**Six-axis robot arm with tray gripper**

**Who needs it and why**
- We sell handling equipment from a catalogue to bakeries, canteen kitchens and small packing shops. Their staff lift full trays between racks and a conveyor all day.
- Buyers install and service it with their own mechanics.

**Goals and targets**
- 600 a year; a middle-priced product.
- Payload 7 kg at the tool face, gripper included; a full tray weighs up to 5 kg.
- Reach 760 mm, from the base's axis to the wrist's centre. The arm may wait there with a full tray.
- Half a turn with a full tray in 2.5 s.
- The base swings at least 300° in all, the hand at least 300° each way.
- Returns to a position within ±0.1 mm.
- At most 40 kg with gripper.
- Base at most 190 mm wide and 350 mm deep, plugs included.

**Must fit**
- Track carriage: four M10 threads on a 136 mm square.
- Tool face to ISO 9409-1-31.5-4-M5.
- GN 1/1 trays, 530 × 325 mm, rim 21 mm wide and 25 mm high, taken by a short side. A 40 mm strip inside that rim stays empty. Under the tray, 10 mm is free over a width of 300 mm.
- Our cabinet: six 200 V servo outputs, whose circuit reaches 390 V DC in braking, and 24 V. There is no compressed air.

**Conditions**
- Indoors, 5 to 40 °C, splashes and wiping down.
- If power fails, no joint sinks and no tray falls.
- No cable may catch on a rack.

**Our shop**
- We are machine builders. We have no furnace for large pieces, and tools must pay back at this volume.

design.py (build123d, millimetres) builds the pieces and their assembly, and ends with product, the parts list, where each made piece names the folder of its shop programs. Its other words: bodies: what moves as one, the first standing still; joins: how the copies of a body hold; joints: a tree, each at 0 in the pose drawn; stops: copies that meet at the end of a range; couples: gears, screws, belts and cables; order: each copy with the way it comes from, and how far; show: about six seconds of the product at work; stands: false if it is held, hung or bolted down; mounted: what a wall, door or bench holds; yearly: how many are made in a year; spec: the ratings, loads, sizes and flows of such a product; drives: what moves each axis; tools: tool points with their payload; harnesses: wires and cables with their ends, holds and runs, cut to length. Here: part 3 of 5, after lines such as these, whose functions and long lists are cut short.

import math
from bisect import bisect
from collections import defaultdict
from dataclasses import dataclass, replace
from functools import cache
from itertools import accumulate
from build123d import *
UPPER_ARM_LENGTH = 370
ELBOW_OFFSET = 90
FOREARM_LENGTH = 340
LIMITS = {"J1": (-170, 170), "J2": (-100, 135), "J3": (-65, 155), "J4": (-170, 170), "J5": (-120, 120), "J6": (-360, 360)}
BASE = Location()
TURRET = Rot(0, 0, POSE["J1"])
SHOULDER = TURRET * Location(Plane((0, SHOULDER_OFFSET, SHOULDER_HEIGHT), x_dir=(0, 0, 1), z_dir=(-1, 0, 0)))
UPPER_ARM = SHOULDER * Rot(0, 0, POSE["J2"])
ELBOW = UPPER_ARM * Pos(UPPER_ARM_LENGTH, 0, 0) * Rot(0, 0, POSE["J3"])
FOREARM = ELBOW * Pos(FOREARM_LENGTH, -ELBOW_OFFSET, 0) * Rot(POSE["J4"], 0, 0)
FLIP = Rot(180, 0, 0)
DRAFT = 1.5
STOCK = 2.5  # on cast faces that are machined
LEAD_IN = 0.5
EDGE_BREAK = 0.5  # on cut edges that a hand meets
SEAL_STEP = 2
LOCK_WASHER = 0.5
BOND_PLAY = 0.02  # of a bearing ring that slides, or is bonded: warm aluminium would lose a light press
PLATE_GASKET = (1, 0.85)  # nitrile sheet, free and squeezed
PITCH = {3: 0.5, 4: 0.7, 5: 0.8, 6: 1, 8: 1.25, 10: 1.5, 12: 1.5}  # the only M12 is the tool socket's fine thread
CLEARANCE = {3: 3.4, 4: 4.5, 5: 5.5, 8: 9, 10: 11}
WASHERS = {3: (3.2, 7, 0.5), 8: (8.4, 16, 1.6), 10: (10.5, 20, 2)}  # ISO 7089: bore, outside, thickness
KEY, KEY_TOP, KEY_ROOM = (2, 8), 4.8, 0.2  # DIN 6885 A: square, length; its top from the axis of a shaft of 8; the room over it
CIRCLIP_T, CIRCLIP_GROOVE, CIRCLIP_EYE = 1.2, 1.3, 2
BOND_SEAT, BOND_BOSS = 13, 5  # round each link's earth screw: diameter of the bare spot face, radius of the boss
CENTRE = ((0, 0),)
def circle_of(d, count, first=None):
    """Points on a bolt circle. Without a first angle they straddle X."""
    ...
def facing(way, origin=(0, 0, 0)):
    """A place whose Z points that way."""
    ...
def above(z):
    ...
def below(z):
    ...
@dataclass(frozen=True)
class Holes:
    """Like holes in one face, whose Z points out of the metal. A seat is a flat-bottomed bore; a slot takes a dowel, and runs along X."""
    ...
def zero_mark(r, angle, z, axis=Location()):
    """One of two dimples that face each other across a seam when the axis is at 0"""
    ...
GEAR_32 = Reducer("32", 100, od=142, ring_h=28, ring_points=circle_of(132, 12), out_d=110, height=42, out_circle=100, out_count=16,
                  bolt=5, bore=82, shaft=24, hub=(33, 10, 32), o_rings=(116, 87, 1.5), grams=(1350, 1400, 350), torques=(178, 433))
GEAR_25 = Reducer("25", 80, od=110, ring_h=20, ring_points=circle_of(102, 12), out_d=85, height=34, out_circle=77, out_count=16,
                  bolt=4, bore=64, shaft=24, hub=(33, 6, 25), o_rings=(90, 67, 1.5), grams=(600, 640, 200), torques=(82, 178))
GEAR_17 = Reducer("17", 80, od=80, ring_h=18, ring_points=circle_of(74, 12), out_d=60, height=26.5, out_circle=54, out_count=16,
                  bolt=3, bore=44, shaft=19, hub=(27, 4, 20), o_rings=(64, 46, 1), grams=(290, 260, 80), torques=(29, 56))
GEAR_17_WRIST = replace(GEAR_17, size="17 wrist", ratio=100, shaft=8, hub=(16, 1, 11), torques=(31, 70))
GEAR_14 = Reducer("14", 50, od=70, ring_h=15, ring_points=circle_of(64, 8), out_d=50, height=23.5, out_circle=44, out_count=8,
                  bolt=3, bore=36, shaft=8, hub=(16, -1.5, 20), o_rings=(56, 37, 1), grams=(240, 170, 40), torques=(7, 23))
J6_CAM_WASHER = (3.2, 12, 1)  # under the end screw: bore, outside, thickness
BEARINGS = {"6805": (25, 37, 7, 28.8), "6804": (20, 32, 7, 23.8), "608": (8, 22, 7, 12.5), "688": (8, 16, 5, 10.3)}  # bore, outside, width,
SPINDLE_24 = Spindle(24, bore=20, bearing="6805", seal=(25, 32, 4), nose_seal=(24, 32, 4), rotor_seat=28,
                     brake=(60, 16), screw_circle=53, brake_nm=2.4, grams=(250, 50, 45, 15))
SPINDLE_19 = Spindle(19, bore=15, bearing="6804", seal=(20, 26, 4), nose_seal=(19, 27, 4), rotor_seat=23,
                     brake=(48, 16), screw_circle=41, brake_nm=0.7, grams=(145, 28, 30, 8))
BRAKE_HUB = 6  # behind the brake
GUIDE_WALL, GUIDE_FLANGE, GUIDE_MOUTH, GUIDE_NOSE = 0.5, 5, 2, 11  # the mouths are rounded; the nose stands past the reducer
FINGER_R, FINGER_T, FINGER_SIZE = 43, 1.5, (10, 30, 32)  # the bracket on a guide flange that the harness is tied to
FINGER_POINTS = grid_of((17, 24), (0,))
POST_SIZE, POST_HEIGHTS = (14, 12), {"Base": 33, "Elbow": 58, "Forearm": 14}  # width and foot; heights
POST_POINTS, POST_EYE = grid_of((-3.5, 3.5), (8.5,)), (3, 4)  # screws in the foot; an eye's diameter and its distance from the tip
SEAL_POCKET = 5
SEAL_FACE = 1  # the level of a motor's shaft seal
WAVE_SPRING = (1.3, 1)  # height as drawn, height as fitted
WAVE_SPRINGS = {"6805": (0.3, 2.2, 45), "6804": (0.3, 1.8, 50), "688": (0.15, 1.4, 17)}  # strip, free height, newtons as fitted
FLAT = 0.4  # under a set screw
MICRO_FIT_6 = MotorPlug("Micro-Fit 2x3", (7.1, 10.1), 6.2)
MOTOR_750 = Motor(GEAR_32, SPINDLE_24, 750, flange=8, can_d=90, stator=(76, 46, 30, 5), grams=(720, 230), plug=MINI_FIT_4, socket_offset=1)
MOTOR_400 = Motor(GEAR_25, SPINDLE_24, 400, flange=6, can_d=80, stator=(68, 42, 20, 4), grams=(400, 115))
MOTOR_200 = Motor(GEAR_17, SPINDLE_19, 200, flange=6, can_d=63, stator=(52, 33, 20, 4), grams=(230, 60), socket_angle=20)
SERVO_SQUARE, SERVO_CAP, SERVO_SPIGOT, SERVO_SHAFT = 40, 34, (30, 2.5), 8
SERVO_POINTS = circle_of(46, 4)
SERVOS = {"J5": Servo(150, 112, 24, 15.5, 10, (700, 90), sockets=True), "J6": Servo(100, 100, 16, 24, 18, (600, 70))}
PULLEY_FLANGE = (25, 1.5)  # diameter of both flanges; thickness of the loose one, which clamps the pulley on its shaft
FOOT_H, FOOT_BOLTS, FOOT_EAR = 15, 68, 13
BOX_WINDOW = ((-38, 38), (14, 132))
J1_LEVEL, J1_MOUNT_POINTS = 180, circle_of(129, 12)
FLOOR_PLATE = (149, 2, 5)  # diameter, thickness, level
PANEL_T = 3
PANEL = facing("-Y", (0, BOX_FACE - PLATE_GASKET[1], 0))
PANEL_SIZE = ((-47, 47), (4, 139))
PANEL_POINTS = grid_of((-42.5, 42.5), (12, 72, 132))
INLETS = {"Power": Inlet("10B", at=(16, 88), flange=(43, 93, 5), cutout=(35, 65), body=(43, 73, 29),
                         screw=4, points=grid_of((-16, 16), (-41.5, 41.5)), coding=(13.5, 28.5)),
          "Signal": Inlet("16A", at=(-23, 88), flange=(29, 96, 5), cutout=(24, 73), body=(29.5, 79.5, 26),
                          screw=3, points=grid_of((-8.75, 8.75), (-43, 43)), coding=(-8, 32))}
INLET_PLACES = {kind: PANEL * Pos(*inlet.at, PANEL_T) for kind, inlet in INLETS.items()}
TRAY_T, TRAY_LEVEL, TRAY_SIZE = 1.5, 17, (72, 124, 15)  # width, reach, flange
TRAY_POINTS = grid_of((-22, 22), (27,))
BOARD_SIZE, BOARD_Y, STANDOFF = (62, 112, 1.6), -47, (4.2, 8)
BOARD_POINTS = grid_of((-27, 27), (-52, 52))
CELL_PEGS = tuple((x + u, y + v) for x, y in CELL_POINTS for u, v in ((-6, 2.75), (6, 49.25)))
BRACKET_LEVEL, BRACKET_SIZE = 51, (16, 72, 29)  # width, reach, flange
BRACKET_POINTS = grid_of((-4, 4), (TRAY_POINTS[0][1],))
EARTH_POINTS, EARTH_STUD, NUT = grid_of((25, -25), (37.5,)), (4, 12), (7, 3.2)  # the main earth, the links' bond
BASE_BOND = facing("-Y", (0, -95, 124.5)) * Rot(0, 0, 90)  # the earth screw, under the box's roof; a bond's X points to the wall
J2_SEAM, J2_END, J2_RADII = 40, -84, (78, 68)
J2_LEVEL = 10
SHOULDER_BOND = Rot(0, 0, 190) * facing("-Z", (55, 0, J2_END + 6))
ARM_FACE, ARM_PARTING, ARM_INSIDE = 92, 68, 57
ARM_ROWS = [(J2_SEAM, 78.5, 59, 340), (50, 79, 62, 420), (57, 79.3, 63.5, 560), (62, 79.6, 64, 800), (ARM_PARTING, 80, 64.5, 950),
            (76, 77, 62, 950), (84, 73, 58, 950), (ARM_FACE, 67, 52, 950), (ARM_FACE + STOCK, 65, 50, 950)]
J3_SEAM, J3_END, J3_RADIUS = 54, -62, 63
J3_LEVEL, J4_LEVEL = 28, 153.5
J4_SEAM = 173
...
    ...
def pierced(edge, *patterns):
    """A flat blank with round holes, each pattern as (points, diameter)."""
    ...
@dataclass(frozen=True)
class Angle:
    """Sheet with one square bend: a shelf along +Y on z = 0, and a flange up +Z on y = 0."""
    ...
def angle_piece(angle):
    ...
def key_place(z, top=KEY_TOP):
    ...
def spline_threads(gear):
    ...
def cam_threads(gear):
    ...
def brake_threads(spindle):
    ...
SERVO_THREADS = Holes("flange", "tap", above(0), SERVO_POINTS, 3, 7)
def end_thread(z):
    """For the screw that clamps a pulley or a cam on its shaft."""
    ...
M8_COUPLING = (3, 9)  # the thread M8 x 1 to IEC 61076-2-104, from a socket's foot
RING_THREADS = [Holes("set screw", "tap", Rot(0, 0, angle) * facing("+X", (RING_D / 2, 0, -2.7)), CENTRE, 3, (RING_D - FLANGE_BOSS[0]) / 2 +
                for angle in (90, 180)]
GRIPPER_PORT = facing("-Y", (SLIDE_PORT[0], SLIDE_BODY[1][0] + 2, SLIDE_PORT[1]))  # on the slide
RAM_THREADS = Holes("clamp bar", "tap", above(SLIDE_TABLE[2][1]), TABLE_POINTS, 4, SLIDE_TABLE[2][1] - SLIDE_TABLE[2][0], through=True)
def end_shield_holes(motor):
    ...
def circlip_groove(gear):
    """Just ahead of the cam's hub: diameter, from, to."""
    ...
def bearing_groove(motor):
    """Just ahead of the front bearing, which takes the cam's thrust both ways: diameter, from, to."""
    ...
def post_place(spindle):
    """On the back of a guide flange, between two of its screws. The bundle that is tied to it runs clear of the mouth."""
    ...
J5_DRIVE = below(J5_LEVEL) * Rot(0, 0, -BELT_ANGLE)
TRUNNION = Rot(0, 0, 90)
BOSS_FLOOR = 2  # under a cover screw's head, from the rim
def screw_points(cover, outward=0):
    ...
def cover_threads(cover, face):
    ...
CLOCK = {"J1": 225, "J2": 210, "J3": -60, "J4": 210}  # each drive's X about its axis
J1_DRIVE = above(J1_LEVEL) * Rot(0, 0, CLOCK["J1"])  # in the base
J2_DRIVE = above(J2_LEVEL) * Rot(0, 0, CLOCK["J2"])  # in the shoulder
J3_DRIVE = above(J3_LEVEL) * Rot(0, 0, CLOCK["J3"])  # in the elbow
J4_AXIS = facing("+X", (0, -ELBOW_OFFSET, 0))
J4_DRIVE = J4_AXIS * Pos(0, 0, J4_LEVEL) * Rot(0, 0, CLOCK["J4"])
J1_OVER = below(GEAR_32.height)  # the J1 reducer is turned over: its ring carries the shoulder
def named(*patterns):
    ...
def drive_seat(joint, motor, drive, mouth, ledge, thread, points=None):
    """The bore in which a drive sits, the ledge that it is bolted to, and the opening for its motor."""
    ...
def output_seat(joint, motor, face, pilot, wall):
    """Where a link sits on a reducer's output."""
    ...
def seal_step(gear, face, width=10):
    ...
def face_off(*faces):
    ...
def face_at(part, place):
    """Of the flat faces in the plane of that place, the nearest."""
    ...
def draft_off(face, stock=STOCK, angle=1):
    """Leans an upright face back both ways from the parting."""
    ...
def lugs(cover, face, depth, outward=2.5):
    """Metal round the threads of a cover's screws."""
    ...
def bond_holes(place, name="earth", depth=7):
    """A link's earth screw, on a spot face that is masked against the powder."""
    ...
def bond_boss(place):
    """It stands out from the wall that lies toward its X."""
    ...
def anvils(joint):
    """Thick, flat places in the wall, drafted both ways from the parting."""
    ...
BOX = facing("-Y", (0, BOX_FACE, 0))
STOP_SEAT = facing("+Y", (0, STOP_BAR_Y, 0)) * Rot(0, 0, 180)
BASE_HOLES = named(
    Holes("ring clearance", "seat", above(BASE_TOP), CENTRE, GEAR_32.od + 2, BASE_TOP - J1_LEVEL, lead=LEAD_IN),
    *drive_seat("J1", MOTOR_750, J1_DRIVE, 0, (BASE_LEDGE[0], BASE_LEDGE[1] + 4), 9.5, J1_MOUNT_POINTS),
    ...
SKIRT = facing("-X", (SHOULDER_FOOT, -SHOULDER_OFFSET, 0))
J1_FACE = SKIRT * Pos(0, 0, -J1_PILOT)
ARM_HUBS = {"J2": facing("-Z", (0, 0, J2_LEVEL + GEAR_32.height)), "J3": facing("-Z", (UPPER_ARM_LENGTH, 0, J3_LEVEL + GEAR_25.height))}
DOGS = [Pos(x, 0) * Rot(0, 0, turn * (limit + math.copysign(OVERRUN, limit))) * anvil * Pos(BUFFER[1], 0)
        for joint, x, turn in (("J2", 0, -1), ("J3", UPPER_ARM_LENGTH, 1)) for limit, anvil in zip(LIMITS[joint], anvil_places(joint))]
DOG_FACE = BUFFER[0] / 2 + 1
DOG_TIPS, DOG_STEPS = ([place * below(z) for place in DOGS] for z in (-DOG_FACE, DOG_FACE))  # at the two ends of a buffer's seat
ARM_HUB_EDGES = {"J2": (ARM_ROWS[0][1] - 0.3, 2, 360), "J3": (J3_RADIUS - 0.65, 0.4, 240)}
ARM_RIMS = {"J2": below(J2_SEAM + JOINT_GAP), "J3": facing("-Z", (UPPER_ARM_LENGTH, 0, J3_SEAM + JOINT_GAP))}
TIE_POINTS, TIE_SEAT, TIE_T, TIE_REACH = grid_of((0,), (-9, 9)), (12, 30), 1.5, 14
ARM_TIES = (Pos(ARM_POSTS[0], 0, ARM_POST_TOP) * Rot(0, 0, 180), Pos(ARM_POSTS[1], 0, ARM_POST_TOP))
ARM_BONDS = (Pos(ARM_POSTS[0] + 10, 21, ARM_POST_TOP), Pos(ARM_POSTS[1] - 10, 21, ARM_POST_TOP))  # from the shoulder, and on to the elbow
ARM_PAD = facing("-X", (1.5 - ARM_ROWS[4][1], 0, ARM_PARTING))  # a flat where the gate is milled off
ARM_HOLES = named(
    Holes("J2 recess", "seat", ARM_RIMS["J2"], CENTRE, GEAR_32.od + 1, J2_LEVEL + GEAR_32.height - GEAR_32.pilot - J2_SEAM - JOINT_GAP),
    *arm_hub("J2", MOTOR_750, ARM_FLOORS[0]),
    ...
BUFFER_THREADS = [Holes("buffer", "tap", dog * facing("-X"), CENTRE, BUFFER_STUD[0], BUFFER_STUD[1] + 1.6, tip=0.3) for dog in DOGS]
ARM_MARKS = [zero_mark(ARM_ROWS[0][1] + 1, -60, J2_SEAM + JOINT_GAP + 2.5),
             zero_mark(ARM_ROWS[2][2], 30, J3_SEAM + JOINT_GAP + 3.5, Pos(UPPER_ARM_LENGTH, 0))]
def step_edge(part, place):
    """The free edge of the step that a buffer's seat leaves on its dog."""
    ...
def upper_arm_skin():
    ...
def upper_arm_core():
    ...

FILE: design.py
def make_upper_arm():
    with BuildPart() as arm:
        add(upper_arm_skin())
        remove(upper_arm_core())
        face_off(above(ARM_FACE), ARM_PAD)
        remove(rod(2 * ARM_ROWS[0][1] + 4, 0, 5, place=ARM_RIMS["J2"]), rod(2 * J3_RADIUS, 0, 5, place=ARM_RIMS["J3"]))
        remove(*(prism(centred(TIE_SEAT, 4.5), 0, 3, place=place) for place in ARM_TIES))
        remove(*(place * block((-3, 0), (-20, 20), (-DOG_FACE - 1, DOG_FACE)) for place in DOGS))
        chamfer([edge for place in DOG_TIPS for edge in face_at(arm.part, place).edges()], EDGE_BREAK)
        chamfer([step_edge(arm.part, place) for place in DOG_STEPS], EDGE_BREAK)
        for joint, (r, depth, arc) in ARM_HUB_EDGES.items():
            remove(turned([(r - 1, 1), (r + depth, 1), (r + depth, -depth)], ARM_RIMS[joint] * Rot(0, 0, -arc / 2), arc))
        drill([*ARM_HOLES.values(), *BUFFER_THREADS, *ARM_MARKS])
    return arm.part


ELBOW_FRONT = J4_AXIS * Pos(0, 0, J4_SEAM)
J4_STEP = ELBOW_FRONT * above(-SEAL_STEP)
ELBOW_HOLES = named(
    *drive_seat("J3", MOTOR_400, J3_DRIVE, J3_SEAM - J3_LEVEL, (ELBOW_LEDGES[0], 19), 10.2),
    *drive_seat("J4", MOTOR_200, J4_DRIVE, J4_SEAM - J4_LEVEL, (ELBOW_LEDGES[1], 12), 6.8),
    cover_threads(ELBOW_CAP, below(J3_END)),
    *bond_holes(ELBOW_BOND),
    Holes("lid screws", "tap", LID, LID_POINTS, 3, 5),
    Holes("hatch screws", "tap", HATCH, HATCH_POINTS, 3, 5))
ELBOW_MARKS = [zero_mark(J3_RADIUS - 1, 30, J3_SEAM - 5.5), zero_mark(47, 0, -5.5, ELBOW_FRONT)]


@cache
def elbow_skin():
    with BuildPart() as skin:
        add(body(ELBOW_ROWS))
        draft_off(ELBOW_FRONT)
        draft_off(facing("-X", (ELBOW_ROWS[0][0], -ELBOW_OFFSET, 0)), -0.2, DRAFT)
        lathe([(0, J3_END - STOCK), (J3_RADIUS - 1.2, J3_END - STOCK), (J3_RADIUS, 0), (J3_RADIUS - 1.1, J3_SEAM + STOCK), (0, J3_SEAM + STOCK)])
        add(anvils("J3"))
        add(HATCH * tapered(centred(HATCH_SIZE, 8), -2, 2))
    return skin.part


@cache
def elbow_core():
    seat, top, end, front = J3_LEVEL - MOTOR_400.flange, J3_SEAM + STOCK, J3_END - STOCK, J4_SEAM + STOCK
    ledge, bore, under = ELBOW_LEDGES[0] / 2 - STOCK, GEAR_25.od / 2 - STOCK, seat - 14
    neck, mouth, step = ELBOW_LEDGES[1] / 2 - STOCK, GEAR_17.od / 2 - STOCK, J4_LEVEL - MOTOR_200.flange + STOCK
    with BuildPart() as core:
        add(body(ELBOW_ROOM))
        remove(rod(2 * J3_RADIUS - 3, under, top))
        lathe([(0, end - 20), (J3_RADIUS - 9, end - 20), (J3_RADIUS - 7, end), (J3_RADIUS - 6, under - 6, 4), (ledge, under - 1),
               (ledge, seat + STOCK), (bore, seat + STOCK, 2), (bore + 0.6, top), (bore - 1.5, top + 20), (0, top + 20)])
        add(turned([(0, 130), (neck, 130), (neck, step), (mouth, step, 2), (mouth, front + 24), (0, front + 26)], J4_AXIS))
        remove(*lugs(ELBOW_CAP, below(J3_END), 12), *anvils("J3"), bond_boss(ELBOW_BOND))
        remove(*(turned([(0, 0), (4.5, 0), (4.5, -8.5, 2), (0, -8.5)], place)
                 for name in ("lid screws", "hatch screws") for place in ELBOW_HOLES[name].places()))
    return core.part


def make_elbow():
    with BuildPart() as elbow:
        add(elbow_skin())
        remove(elbow_core())
        face_off(above(J3_SEAM), below(J3_END), ELBOW_FRONT)
        remove(seal_step(GEAR_25, above(J3_SEAM), ELBOW_STEPS["J3"]), seal_step(GEAR_17, ELBOW_FRONT, ELBOW_STEPS["J4"]))
        chamfer(face_at(elbow.part, J4_STEP).outer_wire().edges(), EDGE_BREAK)
        remove(prism(centred(LID_SIZE, 5), 0, 5, -0.5, place=LID))
        remove(prism(centred(LID_WINDOW, 5.5), -10, 1, place=LID))
        remove(prism(centred(HATCH_SIZE, 8), 0, 5, -0.5, place=HATCH))
        remove(prism(centred(HATCH_WINDOW, 10), -10, 1, place=HATCH))
        drill([*ELBOW_HOLES.values(), *ELBOW_MARKS])
    return elbow.part


ROOT = facing("-X", (FOREARM_ROOT, 0, 0))

J4_FACE = facing("-X", (J4_LEVEL + GEAR_17.height - FOREARM_LENGTH, 0, 0))
THROAT_FACE = facing("+X", (THROAT, 0, 0))
J5_PAD = J5_LEVEL - GEAR_17_WRIST.height
SUPPORT_FACE = above(SUPPORT_LEVEL + BEARINGS["6805"][2])
SLED = Pos(*J5_MOTOR, SLED_SEAT)
FOREARM_HOLES = named(
    *output_seat("J4", MOTOR_200, J4_FACE, J4_FACE.position.X - FOREARM_ROOT, ROOT_SEAT - J4_FACE.position.X),
    Holes("carrier seat", "seat", below(BELT_FACE), CENTRE, CARRIER_FLANGE[0] + 1, CARRIER_SEAT - BELT_FACE),
    Holes("carrier bore", "seat", below(CARRIER_SEAT), CENTRE, GEAR_17_WRIST.bore, J5_PAD - CARRIER_SEAT + 2, lead=CARRIER_SEAL_CHAMFER),
    Holes("J5 bolts", "drill", J5_DRIVE * Pos(0, 0, J5_LEVEL - CARRIER_SEAT), GEAR_17_WRIST.out_points, CLEARANCE[3], J5_PAD - CARRIER_SEAT, through=True),
    GEAR_17_WRIST.dowel_slot("J5 dowel", J5_DRIVE * Pos(0, 0, J5_LEVEL - CARRIER_SEAT), J5_PAD - CARRIER_SEAT),
    Holes("motor plate screws", "tap", SLED * FLIP, tuple((x, -y) for x, y in SLED_POINTS), 3, 7, through=True),
    replace(cover_threads(BELT_COVER, below(BELT_FACE)), name="belt cover screws", depth=5.3),
    Holes("support bore", "seat", SUPPORT_FACE, CENTRE, BEARINGS["6805"][1] + BOND_PLAY, SUPPORT_FACE.position.Z - FORK_GAP[1] + 1, lead=LEAD_IN),
    Holes("tie post", "tap", FOREARM_POST, POST_POINTS, 3, 6, through=True),
    Holes("tie plate", "tap", FORK_TIE, TIE_POINTS, 3, 5.3),
    *(holes for k, place in enumerate(FOREARM_BONDS, 1) for holes in bond_holes(place, f"earth {k}", 6.3)),
    Holes("clip seat", "seat", CLIP * above(3), CENTRE, 20, 3),
    Holes("clip screw", "tap", CLIP, CENTRE, 4, 8),
    cover_threads(CABLE_COVER, above(FOREARM_FACE)),
    Holes("throat plate screws", "tap", THROAT_FACE, THROAT_POINTS, 3, 4.5),
    Holes("tool socket seat", "seat", TOOL_PORT * Pos(0, 0, 2), CENTRE, 20, 2),
    Holes("tool socket", "tap", TOOL_PORT, CENTRE, 12, 7, through=True))
FOREARM_MARKS = [zero_mark(NECK_D / 2, 0, -3.5, ROOT), zero_mark(FOREARM_LOBES[0][2] - 2, 65, FORK_GAP[1] + 3)]
ROOT_POCKET, ROOT_POCKET_FLOOR = corners_of((ROOT_SEAT, ROOT_SEAT + 21), (-39.5, 39.5), 10.3), -30  # its wall bears the J4 screws


@cache
def forearm_skin():
    with BuildPart() as skin:
        add(layered(FOREARM_LOBES, FOREARM_ROWS))
        add(turned([(0, STOCK + 1), (NECK_D / 2, STOCK + 1), (NECK_D / 2 + 1, -24), (0, -24)], ROOT))
        draft_off(ROOT)
        remove(tapered(FOREARM_FACE_LOBES, BELT_FACE - 5, FORK_FLOORS[0], FOREARM_RIM - 0.3, angle=3))
        add(turned([(0, 2), (5.5, 1.5), (7.5, -9), (0, -9)], Pos(0, 0, -CLIP.position.Z) * CLIP))
        add([turned([(0, 1), (5.4, 1), (5.7, -4.5), (0, -4.5)], below(BELT_FACE) * Pos(p)) for p in screw_points(BELT_COVER, 1.5)])
    return skin.part


@cache
def forearm_core():
    far, near = FORK_GAP
    with BuildPart() as core:
        add(layered(corners_of((THROAT + 1, 75), (-72, 72), 6), [(far, 1), (0, 0), (near, 1)], ruled=True))
        add([turned(THROAT_RELIEF, Rot(0, 0, limit) * facing("+X")) for limit in LIMITS["J5"]])
        remove(turned([(0, far - 1), (J5_BOSS / 2, far - 1), (J5_BOSS / 2 - 0.3, J5_PAD + J5_PILOT + 1), (GEAR_17_WRIST.out_d / 2 - 1.5, J5_PAD + J5_PILOT + 1),
                       (GEAR_17_WRIST.out_d / 2 - 3, J5_PAD + 1.5), (0, J5_PAD + 1.5)]))
        add(prism(corners_of((ROOT_SEAT + 1.5, THROAT - 7), (-43, 43), 7), SLED_SEAT + 7, near))
        add(prism(corners_of((ROOT_SEAT + 1.5, THROAT - 7), (-37, 37), 6), near - 1, FORK_FLOORS[1] + 1))
        add(tapered(FOREARM_FACE_LOBES, FORK_FLOORS[1], FOREARM_FACE + 20, FOREARM_RIM - 0.3))
        add(rod(THROAT_BORE, -10, 5, place=THROAT_FACE))
        remove(*lugs(CABLE_COVER, above(FOREARM_FACE), 14, 1.5))
        remove(FOREARM_POST * prism(corners_of(*POST_SHELF, 3), -6, 1.5), FORK_TIE * prism(centred((11, 29), 5), -4, 1.5))
        remove(*(rod(2 * BOND_BOSS - 1, -5, 1.5, place=place) for place in FOREARM_BONDS))
        remove(rod(SUPPORT_BOSS, near + 1, SUPPORT_FACE.position.Z + 1.5))
    return core.part


def make_forearm():
    with BuildPart() as forearm:
        add(forearm_skin())
        remove(forearm_core())
        face_off(above(FOREARM_FACE), below(BELT_FACE), ROOT)
        remove(rod(GEAR_17_WRIST.out_d, J5_PAD, J5_PAD + 4), rod(J5_BOSS + 1, J5_PAD + J5_PILOT, J5_PAD + 4))
        remove(rod(SUPPORT_BOSS + 2, 0, 3, place=SUPPORT_FACE))
        remove(prism(ROOT_POCKET, ROOT_POCKET_FLOOR, FOREARM_FACE))
        remove(prism(corners_of(*SLED_SIZE, 3), BELT_FACE - SLED_SEAT, 0, -1.5, place=SLED))
        remove(prism(corners_of(*SLED_WINDOW, 4.5), -1, 8, place=SLED))
        remove(prism(centred(THROAT_PLATE, 10), 0, 4, -0.5, place=THROAT_FACE))
        remove(prism(corners_of(*POST_SEAT, 4.5), 0, 3, place=FOREARM_POST), prism(centred(TIE_SEAT, 4.5), 0, 3, place=FORK_TIE))
        drill([*FOREARM_HOLES.values(), *FOREARM_MARKS])
    return forearm.part


WRIST_FACE = facing("+X", (WRIST_FRONT, 0, 0))
J5_BOLTS = tuple(p for p in GEAR_17_WRIST.ring_points if abs(p[1]) > 20)  # eight of the twelve: the J6 motor's pocket lies behind the others
J6_BOLTS = tuple(p for p in GEAR_14.ring_points if p not in TAB_POINTS)
WRIST_HOLES = named(
    Holes("J5 bore", "seat", below(WRIST_SIDES[0]), CENTRE, GEAR_17_WRIST.od, J5_LEVEL - WRIST_SIDES[0], lead=LEAD_IN),
    Holes("J5 bolts", "tap", below(J5_LEVEL), J5_BOLTS, 3, 8, tip=0.3),
    Holes("trunnion seat", "seat", above(WRIST_SIDES[1]), CENTRE, TRUNNION_FOOT[0], WRIST_SIDES[1] - WRIST_POCKET[2][1] + 1, lead=LEAD_IN),
    Holes("J6 bolts", "tap", WRIST_FACE, tuple(p for p in J6_BOLTS if p[1] > J5_LEVEL), 3, 5.8),
    Holes("J6 bolts through the tab", "tap", WRIST_FACE, TAB_POINTS, 3, 9.3),
    Holes("J6 bolts in the skirt", "tap", WRIST_FACE, tuple(p for p in J6_BOLTS if p[1] < J5_LEVEL), 3, 6.6, through=True),
    Holes("dowels", "ream", WRIST_FACE, ADAPTER_PINS, 3, 5.5),
    Holes("earth seat", "seat", WRIST_BOND * above(2), CENTRE, WRIST_BOND_SEAT, 2),
    Holes("earth screw", "tap", WRIST_BOND * below(-5.2), CENTRE, 3, 5.2, through=True))
TRUNNION_SCREW = TRUNNION * facing("+X", (TRUNNION_FOOT[0] / 2 - FLAT + 10, 0, TRUNNION_SET))
WRIST_CROSS_HOLES = [Holes("way for the key", "drill", TRUNNION_SCREW * above(24), CENTRE, 5.5, 23, tip=0.3),
                     Holes("set screw", "tap", TRUNNION_SCREW * above(1), CENTRE, 4, 11, through=True), zero_mark(WRIST_R, 65, WRIST_SIDES[1] - 4)]


@cache
def wrist_skin():
    far, near = WRIST_SIDES[0] - STOCK, WRIST_SIDES[1] + STOCK
    (back, _), y, (low, high) = WRIST_POCKET
    with BuildPart() as skin:
        lathe([(0, far), (WRIST_R - 0.3, far), (WRIST_R + 0.5, 0), (WRIST_R - 0.3, near, 5), (0, near)])
        add(rod(WRIST_NECK, -WRIST_FRONT + 10, STOCK + 1, place=WRIST_FACE))
        add(layered(corners_of((back, 0), y, 10), [(low - WRIST_WALL, 2 - WRIST_WALL), (low - 2, -WRIST_WALL), (0, -WRIST_WALL - 0.6),
                                                   (high + 2, -WRIST_WALL), (high + WRIST_WALL, 2 - WRIST_WALL)], ruled=True))
        draft_off(WRIST_FACE)
        remove(turned([(0, far - 1), (GEAR_17_WRIST.od / 2 - STOCK, far - 1), (GEAR_17_WRIST.od / 2 - STOCK - 1, J5_LEVEL - STOCK, 3), (0, J5_LEVEL - STOCK)]))
    return skin.part


@cache
def wrist_core():
    x, y, (low, high) = WRIST_POCKET
    with BuildPart() as core:
        add(layered(corners_of(x, y, 10), [(low, 0), (0, -0.6), (high, 0)], ruled=True))
        add(tapered(corners_of(*LEAD_GROOVE[:2], 5), high - 1, LEAD_GROOVE[2], angle=5))
        remove(turned([(0, 1.2), (2.8, 1.2), (4.2, -1.5), (0, -1.5)], WRIST_BOND))
    return core.part


def make_wrist_body():
    with BuildPart() as wrist:
        add(wrist_skin())
        remove(wrist_core())
        face_off(below(WRIST_SIDES[0]), above(WRIST_SIDES[1]), WRIST_FACE)
        drill([*WRIST_HOLES.values(), *WRIST_CROSS_HOLES])
    return wrist.part


# ---------------------------------------------------------------- Sheet pieces and the board

PANEL_HOLES = [Holes("tray and bracket screws", "tap", above(PANEL_T), TRAY_POINTS + BRACKET_POINTS, 3, PANEL_T, through=True),
               *(Holes(f"{kind.lower()} inlet screws", "tap", above(PANEL_T) * Pos(inlet.at), inlet.points, inlet.screw, PANEL_T, through=True)
                 for kind, inlet in INLETS.items()),
               Holes("earth studs", "ream", above(PANEL_T), EARTH_POINTS, EARTH_STUD[0], PANEL_T, through=True)]
GRIPPER_HOLES = [Holes("centring bush", "ream", above(GRIPPER_T), CENTRE, FLANGE_RECESS[0], GRIPPER_T, through=True),
                 Holes("pin", "ream", above(GRIPPER_T), FLANGE_PIN, 4.98, GRIPPER_T, through=True),
                 Holes("flange screws", "drill", above(GRIPPER_T), FLANGE_POINTS, CLEARANCE[5], GRIPPER_T, through=True, lead=3.05),
                 Holes("slide screws", "tap", above(GRIPPER_T), SLIDE_POINTS, 4, GRIPPER_T, through=True),
                 Holes("jaw screws", "tap", above(GRIPPER_T), JAW_POINTS, 4, GRIPPER_T, through=True)]
CLAMP_BAR = Angle(CLAMP_T, CLAMP_SIZE, 5, (tuple((y, CLAMP_LEVEL - x) for x, y in TABLE_POINTS), CLEARANCE[4]), taper=CLAMP_TAPER)
TIE_FINGER = Angle(FINGER_T, FINGER_SIZE, 3, shelf_holes=(tuple((y, FINGER_R - x) for x, y in FINGER_POINTS), CLEARANCE[3]))
BATTERY_TRAY = Angle(TRAY_T, TRAY_SIZE, 4, (tuple((x, z - TRAY_LEVEL) for x, z in TRAY_POINTS + BRACKET_POINTS), CLEARANCE[3]),
                     (tuple((x, y + BOARD_Y - PANEL.position.Y) for x, y in BOARD_POINTS), STANDOFF[0]))
CABLE_BRACKET = Angle(TRAY_T, BRACKET_SIZE, 3, (tuple((x, BRACKET_LEVEL - z) for x, z in BRACKET_POINTS), CLEARANCE[3]))
LOWER_JAW = Angle(JAW_T, JAW_SIZE, 12, (tuple((y, JAW_LEVEL + JAW_T - x) for x, y in JAW_POINTS), CLEARANCE[4]), window=JAW_WINDOW)
TIE_POSTS = {link: Angle(FINGER_T, (*POST_SIZE, height), 3, (tuple((x, height - POST_EYE[1]) for x, _ in POST_POINTS), POST_EYE[0]), (POST_POINTS, CLEARANCE[3]))
             for link, height in POST_HEIGHTS.items()}
TAB_HOLES = [Holes("slip ring screw", "tap", above(TAB_T), TAB_SCREW, 3, TAB_T, through=True)]


def connector_plate_blank():
    with BuildSketch() as blank:
        add(pierced(outline(corners_of(*PANEL_SIZE, 3)), (PANEL_POINTS, CLEARANCE[4])))
        for inlet in INLETS.values():
            with Locations(inlet.at):
                RectangleRounded(*inlet.cutout, 2, mode=Mode.SUBTRACT)
    return blank.sketch.face()


def panel_gasket_blank():
    return pierced(Face(outline(corners_of(*PANEL_SIZE, 3), -1), [outline(corners_of(*BOX_WINDOW, 3), 0.9)]), (PANEL_POINTS, CLEARANCE[4]))


def floor_plate_blank():
    return pierced(Wire.make_circle(FLOOR_PLATE[0] / 2), (BASE_HOLES["plate screws"].points, CLEARANCE[3]))


def lid_blank():
    return pierced(outline(centred(LID_SIZE, 5)), (LID_POINTS, CLEARANCE[3]))


def throat_plate_blank():
    return pierced(outline(centred(THROAT_PLATE, 10)), (THROAT_POINTS, CLEARANCE[3]))


def floor_gasket_blank():
    return pierced(floor_plate_blank(), (CENTRE, FLOOR_PLATE[0] - 20))


def lid_gasket_blank():
    return pierced(Face(outline(centred(LID_SIZE, 5)), [outline(centred(LID_WINDOW, 5.5))]), (LID_POINTS, CLEARANCE[3]))


def throat_gasket_blank():
    return pierced(throat_plate_blank(), (CENTRE, THROAT_BORE))


def hatch_blank():
    return pierced(outline(centred(HATCH_SIZE, 8)), (HATCH_POINTS, CLEARANCE[3]))


def hatch_gasket_blank():
    return pierced(Face(outline(centred(HATCH_SIZE, 8)), [outline(centred(HATCH_WINDOW, 10))]), (HATCH_POINTS, CLEARANCE[3]))


def stop_bar_blank():
    (root, waist, tip), (foot, top) = STOP_BAR_WIDTHS, STOP_BAR_ENDS
    half = [(root / 2, foot, 7), (root / 2, PILASTER_TOP + 1, 2), (waist / 2, PILASTER_TOP + 5, 8), (tip / 2, top - 8, 5), (tip / 2, top, 0.5)]
    return pierced(polygon(both_sides(half)), (STOP_BAR_POINTS, CLEARANCE[8]))


def tie_plate_blank():
    half = [(-4.5, 13.5, 3.5), (4.5, 13.5, 3.5), (4.5, 3.5, 1), (TIE_REACH + 4, 3.5, 0.8), (TIE_REACH + 4, 5.5, 0.8), (TIE_REACH + 7, 5.5, 1)]
    return pierced(polygon([*((x, -y, r) for x, y, r in half), *half[::-1]]), (TIE_POINTS, CLEARANCE[3]))


def cable_tab_blank():
    x, y = TAB_POINTS[0]
    half = [(x + 3.5, y - 3.5, 2), (x + 3.5, y + 5, 4), (11.5, TAB_REACH + 4, 3)]
    return pierced(polygon(both_sides(half)), (TAB_POINTS, CLEARANCE[3]))


def pulley_flange_blank():
    return pierced(Wire.make_circle(PULLEY_FLANGE[0] / 2), (CENTRE, 3.1))


def motor_plate_blank():
    """Slotted, to tension the belt."""
    with BuildSketch() as blank:
        add(pierced(outline(corners_of(*SLED_SIZE, 4)), (SERVO_POINTS, CLEARANCE[3]), (CENTRE, SERVO_SPIGOT[0] + 0.2)))
        with Locations(*SLED_POINTS):
            SlotCenterToCenter(2.4, CLEARANCE[3], mode=Mode.SUBTRACT)
    return blank.sketch.face()


def gripper_plate_blank():
    return pierced(polygon([*((x, -y, r) for x, y, r in GRIPPER_HALF), *GRIPPER_HALF[::-1]]), (RING_LEAD_WAY[:1], RING_LEAD_WAY[1]))


def clamp_pad_blank():
    return Face(outline(centred(PAD_SIZE, 4)))


def make_connector_plate():
    return flat_piece(connector_plate_blank(), PANEL_T, PANEL_HOLES)


def make_panel_gasket():
    return flat_piece(panel_gasket_blank(), PLATE_GASKET[0])


def make_floor_gasket():
    return flat_piece(floor_gasket_blank(), PLATE_GASKET[0])


def make_lid_gasket():
    return flat_piece(lid_gasket_blank(), PLATE_GASKET[0])


def make_throat_gasket():
    return flat_piece(throat_gasket_blank(), PLATE_GASKET[0])


def make_hatch_gasket():
    return flat_piece(hatch_gasket_blank(), PLATE_GASKET[0])


def make_elbow_hatch():
    return flat_piece(hatch_blank(), LID_T)


def make_stop_bar():
    top, blank = STOP_BAR_ENDS[1], stop_bar_blank()
    wedge = polygon([(top + 1, STOP_BAR_T - STOP_BAR_BEVEL - 1), (top + 1, STOP_BAR_T), (top - STOP_BAR_BEVEL, STOP_BAR_T)])
    with BuildPart() as bar:
        extrude(blank, STOP_BAR_T, dir=(0, 0, 1))
        extrude(Plane.YZ * wedge, STOP_BAR_WIDTHS[0], both=True, mode=Mode.SUBTRACT)
    return bar.part


def make_floor_plate():
    return flat_piece(floor_plate_blank(), FLOOR_PLATE[1])


def make_elbow_lid():
    return flat_piece(lid_blank(), LID_T)


def make_throat_plate():
    return flat_piece(throat_plate_blank(), THROAT_PLATE[2])


def make_tie_plate():
    return flat_piece(tie_plate_blank(), TIE_T)


def make_motor_plate():
    return flat_piece(motor_plate_blank(), SLED_T)


def make_gripper_plate():
    return flat_piece(gripper_plate_blank(), GRIPPER_T, GRIPPER_HOLES)


def make_clamp_bar():
    return angle_piece(CLAMP_BAR)


def make_clamp_pad():
    return flat_piece(clamp_pad_blank(), PAD_T)


def make_battery_tray():
    return angle_piece(BATTERY_TRAY)


def make_cable_bracket():
    return angle_piece(CABLE_BRACKET)


def make_cable_tab():
    return flat_piece(cable_tab_blank(), TAB_T, TAB_HOLES)


def make_pulley_flange():
    return flat_piece(pulley_flange_blank(), PULLEY_FLANGE[1])


def make_tie_post(link):
    return angle_piece(TIE_POSTS[link])


def make_tie_finger():
    return angle_piece(TIE_FINGER)


def make_lower_jaw():
    (width, reach, _), (angle, tip) = JAW_SIZE, JAW_BEVEL
    wedge = polygon([(reach, tip), (reach, tip + JAW_T), (reach - JAW_T / math.tan(math.radians(angle)), tip + JAW_T)])
    blank = angle_piece(LOWER_JAW)
    with BuildPart() as jaw:
        add(blank)
        extrude(Plane.YZ * wedge, width, both=True, mode=Mode.SUBTRACT)
    return jaw.part


def make_battery_board():
    return flat_piece(pierced(Face.make_rect(*BOARD_SIZE[:2]), (BOARD_POINTS, 3.2), (CELL_PEGS, 2.65)), BOARD_SIZE[2])


# ---------------------------------------------------------------- Parts list

WHITE = "#efebe1"
MOTORS = (MOTOR_750, MOTOR_400, MOTOR_200)
COVERS = {"Shoulder cap": SHOULDER_CAP, "Arm cover": ARM_COVER, "Elbow cap": ELBOW_CAP, "Cable cover": CABLE_COVER, "Belt cover": BELT_COVER}
PIECES = {}


def made(material, finish, *names):
    PIECES.update({name: {"folder": name.lower().replace(" ", "_"), "material": material, "finish": finish} for name in names})


def bought(name, sold_as, material, finish, grams, *threads):
    PIECES[name] = {"bought": sold_as, "material": material, "finish": finish, "grams": grams}
    if threads:
        PIECES[name]["threads"] = [t for holes in threads for t in holes.threads()]


def stud(name, d, length):
    PIECES[name]["threads"] = [{"male": True, "d": d, "pitch": PITCH[d], "from": [0, 0, 0], "to": [0, 0, -length]}]


made("aluminium A356", f"{WHITE} paint", "Base", "Shoulder", "Upper arm", "Elbow", "Forearm", "Wrist body")
made("ABS", f"{WHITE} plastic", *COVERS)
made("foam", "#b9b6ae foam", *(f"{name} gasket" for name in COVERS))
made("rubber NBR", "black rubber", "Panel gasket", "Floor gasket", "Lid gasket", "Hatch gasket", "Throat gasket", "Clamp pad")
made("rubber NBR", "#4a463e rubber", "Face seal 32", "Face seal 25")
made("rubber NBR", "#c9c6be rubber", "Face seal 17")
made("structural steel S355", "zinc steel", "Stop bar")
made("aluminium 6061-T6", "aluminium", "Base motor housing", "Bearing carrier", "Pulley", "Motor adapter", "Motor plate", "Gripper plate",
     "Guide flange 24", "Guide flange 19", *(f"{name} {motor.gear.size}" for name in ("Motor housing", "End shield") for motor in MOTORS))
made("steel C45", "steel", "Pulley shaft", *(f"Rotor shaft {motor.gear.size}" for motor in MOTORS))
made("acetal (POM)", "white plastic", "Guide bush 24", "Guide bush 19")
made("stainless steel 303", "stainless steel", "Tool flange", "Trunnion", "Centring bush")
made("stainless steel 304", "stainless steel", "Elbow lid", "Cable tab", "Pulley flange", *(f"Guide tube {motor.gear.size}" for motor in MOTORS))
made("galvanised steel DX51D", "zinc steel", "Floor plate", "Battery tray", "Cable bracket", "Tie plate", "Tie finger",
     *(f"{link} tie post" for link in TIE_POSTS))
made("steel DC01", "black paint", "Connector plate")
made("aluminium 5052-H32", f"{WHITE} paint", "Throat plate", "Elbow hatch")
made("aluminium 5052-H32", "aluminium", "Lower jaw", "Clamp bar")
made("FR4", "green plastic", "Battery board")

for gear in (GEAR_32, GEAR_25, GEAR_17, GEAR_17_WRIST, GEAR_14):  # the cam's hub and the dowel hole are made to order
    unit = (f"strain wave reducer size {gear.size[:2]}, {gear.ratio}:1, high-torque grade, {gear.torques[0]} N m rated, {gear.torques[1]} N m peak, "
            "hat type with crossed roller bearing")
    bought(f"Flexspline {gear.size}", unit, "steel", "steel", gear.grams[0])
    bought(f"Circular spline {gear.size}", unit, "steel", "blackened steel", gear.grams[1], spline_threads(gear))
    bought(f"Wave generator {gear.size}", unit, "steel", "steel", gear.grams[2], *cam_threads(gear))
for motor in MOTORS:
    unit = f"frameless servo motor {motor.stator[0]} x {motor.stator[2]}, 200 V {motor.watts} W, with {motor.plug.name} socket"
    bought(f"Stator {motor.gear.size}", unit, "copper", "copper", motor.grams[0])
    bought(f"Rotor {motor.gear.size}", unit, "steel", "blackened steel", motor.grams[1])
for spindle in (SPINDLE_24, SPINDLE_19):
    unit = f"spring-applied brake 24 V, {spindle.brake_nm} N m, D bore {spindle.land}"
    bought(f"Brake {spindle.land}", unit, "steel", "zinc steel", spindle.grams[0], brake_threads(spindle))
    bought(f"Brake disc {spindle.land}", unit, "steel", "blackened steel", spindle.grams[1])
    unit = f"absolute multi-turn encoder 5 V, 19 bit, RS-485, bore {spindle.land}"
    bought(f"Encoder {spindle.land}", unit, "aluminium", "black paint", spindle.grams[2])
    bought(f"Code disc {spindle.land}", unit, "steel", "steel", spindle.grams[3])
for size, grams in (("6805", 0.5), ("6804", 0.5), ("688", 0.08)):
    rating = "strip {}, {} mm free, {} N as fitted".format(*WAVE_SPRINGS[size])
    bought(spring := f"Wave spring {size}", f"preload wave washer for bearing {size}, {rating}", "spring steel", "blackened steel", grams)
    PIECES[spring]["flexible"] = True
for joint, servo in SERVOS.items():
    unit = (f"AC servo motor 40 square, 200 V {servo.watts} W, with keyway, shaft seal, 24 V brake, 17 bit absolute encoder and "
            + (f"sockets, {MICRO_FIT_6.name} for the phases; short" if servo.sockets else "sleeved torsion leads that leave toward the tail;")
            + " shaft with shoulder and tapped end")
    bought(f"Servo {joint}", unit, "aluminium", "black paint", servo.grams[0], SERVO_THREADS)
    bought(f"Servo shaft {joint}", unit, "steel", "steel", servo.grams[1], end_thread(servo.shaft))
unit = f"thin through-bore slip ring {FLANGE_BOSS[0]} x {RING_D} for a robot flange, 4 ways, 30 V 2 A, gold contacts, sealed, with cables"
bought("Slip ring stator", unit, "aluminium", "aluminium", 45)
bought("Slip ring rotor", unit, "aluminium", "aluminium", 60, *RING_THREADS)
bought("Cable clip", "cushioned P-clip DIN 3016, 4 x 9, stainless", "stainless steel 304", "black rubber", 2)
bought("Key", "parallel key DIN 6885 A 2x2x8", "steel", "steel", 0.24)
for size, grams in ((25, 1.9), (24, 1.8), (20, 1.3), (19, 1.2)):
    bought(clip := f"Circlip {size}", f"circlip DIN 471 {size}x{CIRCLIP_T}", "spring steel", "blackened steel", grams)
    PIECES[clip]["flexible"] = True
bought("End washer", "large plain washer {} x {} x {}".format(*J6_CAM_WASHER), "steel", "zinc steel", 0.8)
bought("Buffer", "polyurethane stop buffer 25 x 20, 90 Shore A, with steel base and stud M6", "TPU", "#d9d2bc plastic", 22)
stud("Buffer", *BUFFER_STUD)
for kind, fixed, free, rating, grams in (
        ("Power", "pin", "socket", "modules Han EEE and Han E in a hinged frame, coded, 20 + 6 poles and earth, 500 V 16 A", (210, 260)),
        ("Signal", "socket", "pin", "insert, coded, 25 poles and earth, 250 V 10 A", (120, 170))):
    size = INLETS[kind].size
    bought(f"{kind} inlet", f"heavy-duty panel connector size {size} with locking levers, {fixed} {rating}", "aluminium", "dark grey paint", grams[0])
    bought(f"{kind} hood", f"heavy-duty cable connector size {size} with M20 gland, {free} {rating}", "aluminium", "black paint", grams[1])
bought("Tool socket", "M8 panel socket, female, 4 poles, 30 V 3 A, M12 x 1.5, with leads; its insert is turned to suit and locked", "brass", "nickel", 12)
bought("Tool plug", "M8 angled plug, male, 4 poles, 30 V 3 A, with coupling screw", "brass", "black plastic", 8)
bought("Gripper plug", "M8 angled plug, female, 4 poles, 30 V 3 A, with coupling nut", "brass", "black plastic", 8)
stud("Tool socket", 12, 7)
unit = f"electric gripper actuator with slide table, 24 V 12 W, stroke {MOUTH}, 140 N, self-locking, with grip sensor"
bought("Gripper slide", unit, "aluminium", "aluminium", 290)

bought("Gripper ram", unit, "steel", "steel", 90, RAM_THREADS)
for name, male, place in (("Tool socket", False, BASE), ("Tool plug", True, BASE), ("Gripper slide", True, GRIPPER_PORT), ("Gripper plug", False, BASE)):
    start, finish = (list((place * above(z)).position) for z in M8_COUPLING)
    PIECES[name].setdefault("threads", []).append({"male": male, "d": 8, "pitch": 1, "from": start, "to": finish})
for size in (3, 4):
    bought(f"Lock washer M{size}", f"serrated lock washer DIN 6798 A M{size}", "steel", "zinc steel", {3: 0.08, 4: 0.14}[size])
    bought(f"Sealing washer M{size}", f"polyamide sealing washer M{size}, small series", "PA6", "white plastic", {3: 0.012, 4: 0.02}[size])
PIECES.update({"Standoff": {"bought": f"STANDOFF M3x{STANDOFF[1]}"}, "Earth stud": {"bought": "STUD M{}x{}".format(*EARTH_STUD)},
               "Earth nut": {"bought": f"ISO4032 M{EARTH_STUD[0]}"}})


def screw(kind, d, length):
    standard = {"Cap": "ISO4762", "Button": "ISO7380", "Countersunk": "ISO10642", "Set": "ISO4026"}[kind]
    PIECES[name := f"{kind} screw M{d}x{length}"] = {"bought": f"{standard} M{d}x{length}"}
    return name


def dowel(d, length):
    PIECES[name := f"Dowel {d}x{length}"] = {"bought": f"ISO2338 {d}x{length}"}
    return name


def o_ring(bore, cord):
    PIECES[name := f"O-ring {bore}x{cord}"] = {"bought": f"ORING {bore}x{cord}"}
    return name


def washer(d):
    PIECES[name := f"Washer M{d}"] = {"bought": f"ISO7089 M{d}"}
    return name


# ---------------------------------------------------------------- Assembly, in the order of the bench
# Earth screws have a serrated washer; all others a dry locking coat, which also seals the threads that go through a wall.
# Hubs are bonded with a compound that a puller parts. Ball bearings are 2RS.

PLACES, BODIES, JOINS, ORDER = defaultdict(list), defaultdict(list, base=[]), [], []
UNITS = defaultdict(dict)  # the working copies of each joint, by what they do
POSTS, BONDS = {}, defaultdict(list)  # each link's tie post and earth screws, as (copy, place)
FOOT_BOLT = (30, WASHERS[10][2])  # length, washer
MOUNTING_FACE = above(FOOT_BOLT[0] - FOOT_BOLT[1] - FOOT_H)  # the foot bolts reach that far into the carriage


def point(place, *local):
    return [round(v, 3) for v in (MOUNTING_FACE * place * Pos(*local)).position]


def way(place, *local):
    return [round(v, 6) for v in (place * Pos(*(local or (0, 0, 1)))).position - place.position]


def copy_at(piece, link, place):
    PLACES[piece].append(MOUNTING_FACE * place)
    BODIES[link].append(name := f"{piece}-{len(PLACES[piece])}")
    return name


def step(steps, names, side, travel):
    """These copies go in from the Z of that side."""
    steps.append({"put": list(names), "from": way(side), "travel": travel})


def put(steps, piece, link, place, travel=40, side=None, **joined):
    step(steps, [name := copy_at(piece, link, place)], side or place, travel)
    JOINS.extend([name, other, how] for how, other in joined.items())
    return name


def fasten(steps, piece, link, places, travel=25):
    step(steps, names := [copy_at(piece, link, place) for place in places], places[0], travel)
    return names


def mount(steps, group, built, side, travel):
    steps.append({"group": group, "steps": built})
    step(steps, [f"@{group}"], side, travel)


def spots(face, points, lift=0):
    return [face * Pos(x, y, lift) for x, y in points]


def fit_bearing(steps, size, inner_link, outer_link, place, side):
    names = []
    for ring, link in (("inner", inner_link), ("outer", outer_link)):
        PIECES[piece := f"Bearing {size} {ring} ring"] = {"bought": f"BEARING {size}"}
        names.append(copy_at(piece, link, place))
    step(steps, names, side, 80)
    return names


def fit_o_ring(steps, gear, link, face, output):
    bore, cord = gear.o_rings[output], gear.o_rings[2]
    put(steps, o_ring(bore, cord), link, face * Pos(0, 0, -0.39 * cord), 10)


def fit_lip_seal(steps, sizes, link, place, side, housing):
    size = "x".join(map(str, sizes))
    bought(f"Lip seal {size}", f"radial shaft seal {size} NBR", "rubber NBR", "black rubber", 2)
    put(steps, f"Lip seal {size}", link, place, 60, side, press=housing)


def fit_shaft_way(steps, spindle, link, face, casting):
    seat = face * Pos(0, 0, -SEAL_POCKET)
    put(steps, f"Guide bush {spindle.land}", link, seat * FLIP, 30, face, press=casting)
    fit_lip_seal(steps, spindle.nose_seal, link, seat, face, casting)


def fit_face_seal(steps, gear, link, face, casting):
    put(steps, f"Face seal {gear.size}", link, face * Pos(0, 0, -SEAL_STEP), 30, glue=casting)


def fit_key(steps, link, frame, z, shaft, top=KEY_TOP):
    put(steps, "Key", link, frame * key_place(z, top), 6, glue=shaft)


def fit_cam(steps, joint, gear, link, place, side, shaft):
    """The oval cam enters its flexspline at the toothed mouth: the hat keeps the other end round."""
    UNITS[joint]["cam"] = put(steps, f"Wave generator {gear.size}", link, place, 60, side, glue=shaft)


def fit_hollow_cam(steps, joint, gear, frame, place):
    """It sits between a shoulder of the rotor shaft and a circlip."""
    rotor, (_, *walls) = f"{joint} rotor", circlip_groove(gear)
    fit_cam(steps, joint, gear, rotor, place, frame, UNITS[joint]["shaft"])
    put(steps, f"Circlip {gear.shaft}", rotor, frame * above((sum(walls) - CIRCLIP_T) / 2), 30)


def fit_reducer(steps, joint, gear, ring, output):
    """The unit with its O-rings, from its output side. Ring and output are each (link, place)."""
    built = []
    UNITS[joint].update(ring=copy_at(f"Flexspline {gear.size}", *ring), output=copy_at(f"Circular spline {gear.size}", *output))
    step(built, [UNITS[joint]["ring"], UNITS[joint]["output"]], ring[1], 10)
    fit_o_ring(built, gear, ring[0], ring[1] * below(0), False)
    fit_o_ring(built, gear, output[0], output[1] * above(gear.height), True)
    if gear is not GEAR_17_WRIST:  # its dowel goes in through the fork's cheek
        put(built, dowel(*gear.dowel), output[0], output[1] * Pos(*gear.dowel_point[0], gear.height - gear.dowel[1] / 2), 12)
    mount(steps, f"{joint} reducer", built, ring[1], 90)


def fit_ring_bolts(steps, gear, link, frame, length):
    fasten(steps, screw("Cap", gear.bolt, length), link, spots(frame, gear.ring_points, gear.ring_h), 65)


def fit_tie_post(steps, link, place):
    POSTS[link] = put(steps, f"{link.capitalize()} tie post", link, place), place
    fasten(steps, screw("Button", 3, 6), link, spots(place, POST_POINTS, FINGER_T), 70)


def fit_earth_screw(steps, link, place, length=6):
    put(steps, "Lock washer M3", link, place, 110)
    BONDS[link].append((put(steps, screw("Cap", 3, length), link, place * above(LOCK_WASHER), 110), place))


def fit_motor(steps, joint, motor, link, frame):
    """A frameless motor with brake, encoder and cable guide is built on the bench, and goes in from the output side."""
    size, spindle, rotor, back = motor.gear.size, motor.spindle, f"{joint} rotor", frame * FLIP
    unit, built, spinning, width = UNITS[joint], [], [], motor.bearing[2]
    housing = put(built, "Base motor housing" if joint == "J1" else f"Motor housing {size}", link, frame)
    unit["motor"] = put(built, f"Stator {size}", link, frame, 70, back, glue=housing)
    shaft = unit["shaft"] = put(spinning, f"Rotor shaft {size}", rotor, frame)
    unit["rotor"] = put(spinning, f"Rotor {size}", rotor, frame, 90, back, glue=shaft)
    front = fit_bearing(spinning, spindle.bearing, rotor, link, frame * Pos(0, 0, -motor.coil[0]), frame)
    put(spinning, f"Circlip {motor.bearing[0]}", rotor, frame * above(bearing_groove(motor)[2] - CIRCLIP_T), 60)
    rear = fit_bearing(spinning, spindle.bearing, rotor, link, frame * Pos(0, 0, -motor.coil[1] - width), back)
    mount(built, rotor, spinning, back, 130)
    put(built, f"Wave spring {spindle.bearing}", link, frame * Pos(0, 0, -motor.coil[1] - width - WAVE_SPRING[1]), 50, back)
    put(built, f"End shield {size}", link, frame, 50, back)
    JOINS.extend([[front[0], shaft, "press"], [rear[0], shaft, "press"], [front[1], housing, "glue"]])
    screws, earth, _ = end_shield_holes(motor)
    fasten(built, screw("Cap", 3, 14), link, [frame * place for place in screws.places()])
    put(built, "Lock washer M3", link, seat := frame * earth.places()[0], 20)
    unit["earth"] = put(built, screw("Cap", 3, 6), link, seat * above(LOCK_WASHER), 20)
    unit["brake"] = copy_at(f"Brake {spindle.land}", link, seat := frame * Pos(0, 0, -motor.shield))
    step(built, [unit["brake"], copy_at(f"Brake disc {spindle.land}", rotor, seat)], back, 40)
    fasten(built, screw("Cap", 3, 16), link, spots(back, circle_of(spindle.screw_circle, 3, 0), motor.brake - 5))
    put(built, f"Code disc {spindle.land}", rotor, frame * Pos(0, 0, -motor.brake - BRAKE_HUB), 20, back, glue=shaft)
    unit["encoder"] = put(built, f"Encoder {spindle.land}", link, frame * Pos(0, 0, -motor.brake), 30, back)
    guide = []
    flange = put(guide, f"Guide flange {spindle.land}", link, frame * Pos(0, 0, -motor.back))
    put(guide, f"Guide tube {size}", link, frame, 20, glue=flange)
    mount(built, f"{joint} guide", guide, back, 160)
    fasten(built, screw("Cap", 3, 20), link, spots(back, brake_threads(spindle).points, motor.back + GUIDE_FLANGE))
    if spindle is SPINDLE_24:
        level = motor.back + GUIDE_FLANGE + FINGER_T
        unit["finger"] = put(built, "Tie finger", link, frame * Pos(FINGER_R, 0, -level) * Rot(0, 0, 90), 40, back)
        fasten(built, screw("Button", 3, 6), link, spots(back, FINGER_POINTS, level))
    if joint in ("J1", "J4"):
        fit_tie_post(built, link, back * above(motor.back + GUIDE_FLANGE) * post_place(spindle))
    fit_lip_seal(built, spindle.seal, link, frame * Pos(0, 0, SEAL_FACE - spindle.seal[2]), frame, housing)
    fit_key(built, rotor, frame, motor.gear.key_level, shaft, motor.gear.key_top)
    if joint == "J1":  # its reducer comes down on the cam mouth first
        fit_hollow_cam(built, joint, motor.gear, frame, frame * J1_OVER)
    mount(steps, f"{joint} motor", built, frame, 150)


def fit_drive(steps, joint, motor, fixed, moving, bolt_length):
    gear = motor.gear
    fit_motor(steps, joint, motor, *fixed)
    fit_reducer(steps, joint, gear, fixed, moving)
    fit_ring_bolts(steps, gear, *fixed, bolt_length)
    fit_hollow_cam(steps, joint, gear, fixed[1], fixed[1])


def fit_servo(steps, joint, link, place):
    unit, rotor = UNITS[joint], f"{joint} rotor"
    unit.update(motor=copy_at(f"Servo {joint}", link, place), rotor=copy_at(f"Servo shaft {joint}", rotor, place))
    step(steps, unit.values(), place, 10)
    fit_key(steps, rotor, place, SERVOS[joint].key, unit["rotor"])
    return unit["rotor"]


def fit_plate(name, gasket, link, face, points, thickness, length, travel=40):
    put(ORDER, gasket, link, face, travel)
    put(ORDER, name, link, seat := face * Pos(0, 0, PLATE_GASKET[1]), travel)
    fasten(ORDER, screw("Button", 3, length), link, spots(seat, points, thickness))


def fit_tie_plate(steps, link, place):
    name = put(steps, "Tie plate", link, place)
    fasten(steps, screw("Button", 3, 6), link, spots(place, TIE_POINTS, TIE_T))
    return name


def fit_cover(name, link, face, casting):
    cover = COVERS[name]
    put(ORDER, f"{name} gasket", link, face, glue=casting)  # self-adhesive
    put(ORDER, name, link, face * Pos(0, 0, GASKET[2]), 45)
    fasten(ORDER, f"Sealing washer M{cover.screw}", link, seats := spots(face, screw_points(cover), GASKET[2] + BOSS_FLOOR), 40)
    fasten(ORDER, screw("Cap", cover.screw, 2 * cover.screw + 2), link, [seat * Pos(0, 0, SEALING_WASHER) for seat in seats])


# J1: the motor stands in the base; the reducer is bolted under the shoulder, then to the motor housing from below.
put(ORDER, "Base", "base", BASE)
fit_earth_screw(ORDER, "base", BASE_BOND)
fit_motor(ORDER, "J1", MOTOR_750, "base", J1_DRIVE)
fasten(ORDER, screw("Cap", 5, 12), "base", spots(J1_DRIVE, J1_MOUNT_POINTS, -MOTOR_750.flange / 2), 60)
bench, turning = [], ("shoulder", TURRET * J1_DRIVE * Rot(0, 0, -CLOCK["J1"]) * J1_OVER)
put(bench, "Shoulder", "shoulder", SHOULDER)
fit_earth_screw(bench, "shoulder", SHOULDER * SHOULDER_BOND)
for face in (SKIRT, above(J2_SEAM)):
    fit_face_seal(bench, GEAR_32, "shoulder", SHOULDER * face, "Shoulder-1")
fit_shaft_way(bench, SPINDLE_24, "shoulder", SHOULDER * J1_FACE, "Shoulder-1")
fit_reducer(bench, "J1", GEAR_32, turning, ("base", J1_DRIVE * J1_OVER))
fit_ring_bolts(bench, GEAR_32, *turning, 40)
mount(ORDER, "shoulder", bench, BASE, 80)
fasten(ORDER, screw("Cap", 5, 16), "base", spots(J1_DRIVE * FLIP, GEAR_32.out_points, MOTOR_750.flange), 200)
put(ORDER, "Stop bar", "base", STOP_SEAT)
fasten(ORDER, washer(8), "base", spots(STOP_SEAT, STOP_BAR_POINTS, STOP_BAR_T))
fasten(ORDER, screw("Cap", 8, 22), "base", spots(STOP_SEAT, STOP_BAR_POINTS, STOP_BAR_T + WASHERS[8][2]), 30)

# J2
fit_drive(ORDER, "J2", MOTOR_750, ("shoulder", SHOULDER * J2_DRIVE), ("upper arm", UPPER_ARM * above(J2_LEVEL)), 45)
bench = []
put(bench, "Upper arm", "upper arm", UPPER_ARM)
for face in ARM_HUBS.values():
    fit_shaft_way(bench, SPINDLE_24, "upper arm", UPPER_ARM * face, "Upper arm-1")
for thread in BUFFER_THREADS:
    put(bench, "Buffer", "upper arm", UPPER_ARM * thread.face, 12)
fasten(bench, screw("Set", 6, 6), "upper arm", [UPPER_ARM * place for place in ARM_HOLES["fixture holes"].places()])
arm_ties = [fit_tie_plate(bench, "upper arm", UPPER_ARM * place) for place in ARM_TIES]
for place in ARM_BONDS:
    fit_earth_screw(bench, "upper arm", UPPER_ARM * place)
mount(ORDER, "upper arm", bench, UPPER_ARM, 60)
arm_bolts = fasten(ORDER, screw("Cap", 5, 16), "upper arm", [UPPER_ARM * place for place in ARM_HOLES["J2 bolt heads"].places(-3)], 55)

# The connector plate carries the battery board like a drawer: a loop in the harness lets it come out for new cells.
# It goes in once the base harness is drawn through J1 and J2 and wired to it.
bench, inside = [], PANEL.position.Y
panel = put(bench, "Connector plate", "base", PANEL)
for place in spots(PANEL, EARTH_POINTS):
    put(bench, "Earth stud", "base", place * below(PANEL_T), 20, PANEL, press=panel)  # clinched, like the standoffs
    for piece, level in (("Lock washer M4", 0), ("Earth nut", LOCK_WASHER), ("Lock washer M4", LOCK_WASHER + NUT[1]), ("Earth nut", 2 * LOCK_WASHER + NUT[1])):
        put(bench, piece, "base", place * below(-level), 15)
put(bench, "Panel gasket", "base", BOX, 20, PANEL * FLIP)
for kind, inlet in INLETS.items():
    put(bench, f"{kind} inlet", "base", INLET_PLACES[kind], 30)
    fasten(bench, screw("Cap", inlet.screw, 8), "base", spots(INLET_PLACES[kind], inlet.points, inlet.flange[2]))
tray = put(bench, "Battery tray", "base", Pos(0, inside, TRAY_LEVEL), 20, PANEL * FLIP)
put(bench, "Cable bracket", "base", Pos(0, inside + TRAY_T, BRACKET_LEVEL) * Rot(0, 180, 0), 20, PANEL * FLIP)
for piece, points, level in ((screw("Button", 3, 6), BRACKET_POINTS, 2 * TRAY_T), ("Lock washer M3", TRAY_POINTS, TRAY_T),
                             (screw("Button", 3, 5), TRAY_POINTS, TRAY_T + LOCK_WASHER)):
    fasten(bench, piece, "base", [place * FLIP for place in spots(PANEL, points, -level)])
BOARD = Pos(0, BOARD_Y, TRAY_LEVEL + STANDOFF[1])
for place in spots(BOARD, BOARD_POINTS, -STANDOFF[1]):
    put(bench, "Standoff", "base", place, 15, FLIP, press=tray)
bench.append({"put": [copy_at("Battery board", "base", BOARD)], "path": [[0, 0, 3], [0, 130, 0]]})
fasten(bench, screw("Button", 3, 6), "base", spots(BOARD, BOARD_POINTS, BOARD_SIZE[2]), 12)
mount(ORDER, "connector plate", bench, PANEL, 140)
fasten(ORDER, screw("Button", 4, 10), "base", spots(PANEL, PANEL_POINTS, PANEL_T))

# J3 and J4 both sit in the elbow.
bench = []
put(bench, "Elbow", "elbow", ELBOW)
fit_earth_screw(bench, "elbow", ELBOW * ELBOW_BOND)
fit_face_seal(bench, GEAR_25, "elbow", ELBOW * above(J3_SEAM), "Elbow-1")
fit_face_seal(bench, GEAR_17, "elbow", ELBOW * ELBOW_FRONT, "Elbow-1")
fit_drive(bench, "J3", MOTOR_400, ("elbow", ELBOW * J3_DRIVE), ("upper arm", UPPER_ARM * Pos(UPPER_ARM_LENGTH, 0, J3_LEVEL)), 35)
fit_drive(bench, "J4", MOTOR_200, ("elbow", ELBOW * J4_DRIVE), ("forearm", FOREARM * J4_FACE * below(GEAR_17.height)), 30)
mount(ORDER, "elbow", bench, ELBOW * FLIP, 40)
fasten(ORDER, screw("Cap", 4, 16), "upper arm", [UPPER_ARM * place for place in ARM_HOLES["J3 bolt heads"].places(-3)], 45)
bench = []
put(bench, "Forearm", "forearm", FOREARM)
for place in FOREARM_BONDS:
    fit_earth_screw(bench, "forearm", FOREARM * place)
fit_shaft_way(bench, SPINDLE_19, "forearm", FOREARM * J4_FACE, "Forearm-1")
mount(ORDER, "forearm", bench, FOREARM * THROAT_FACE, 40)
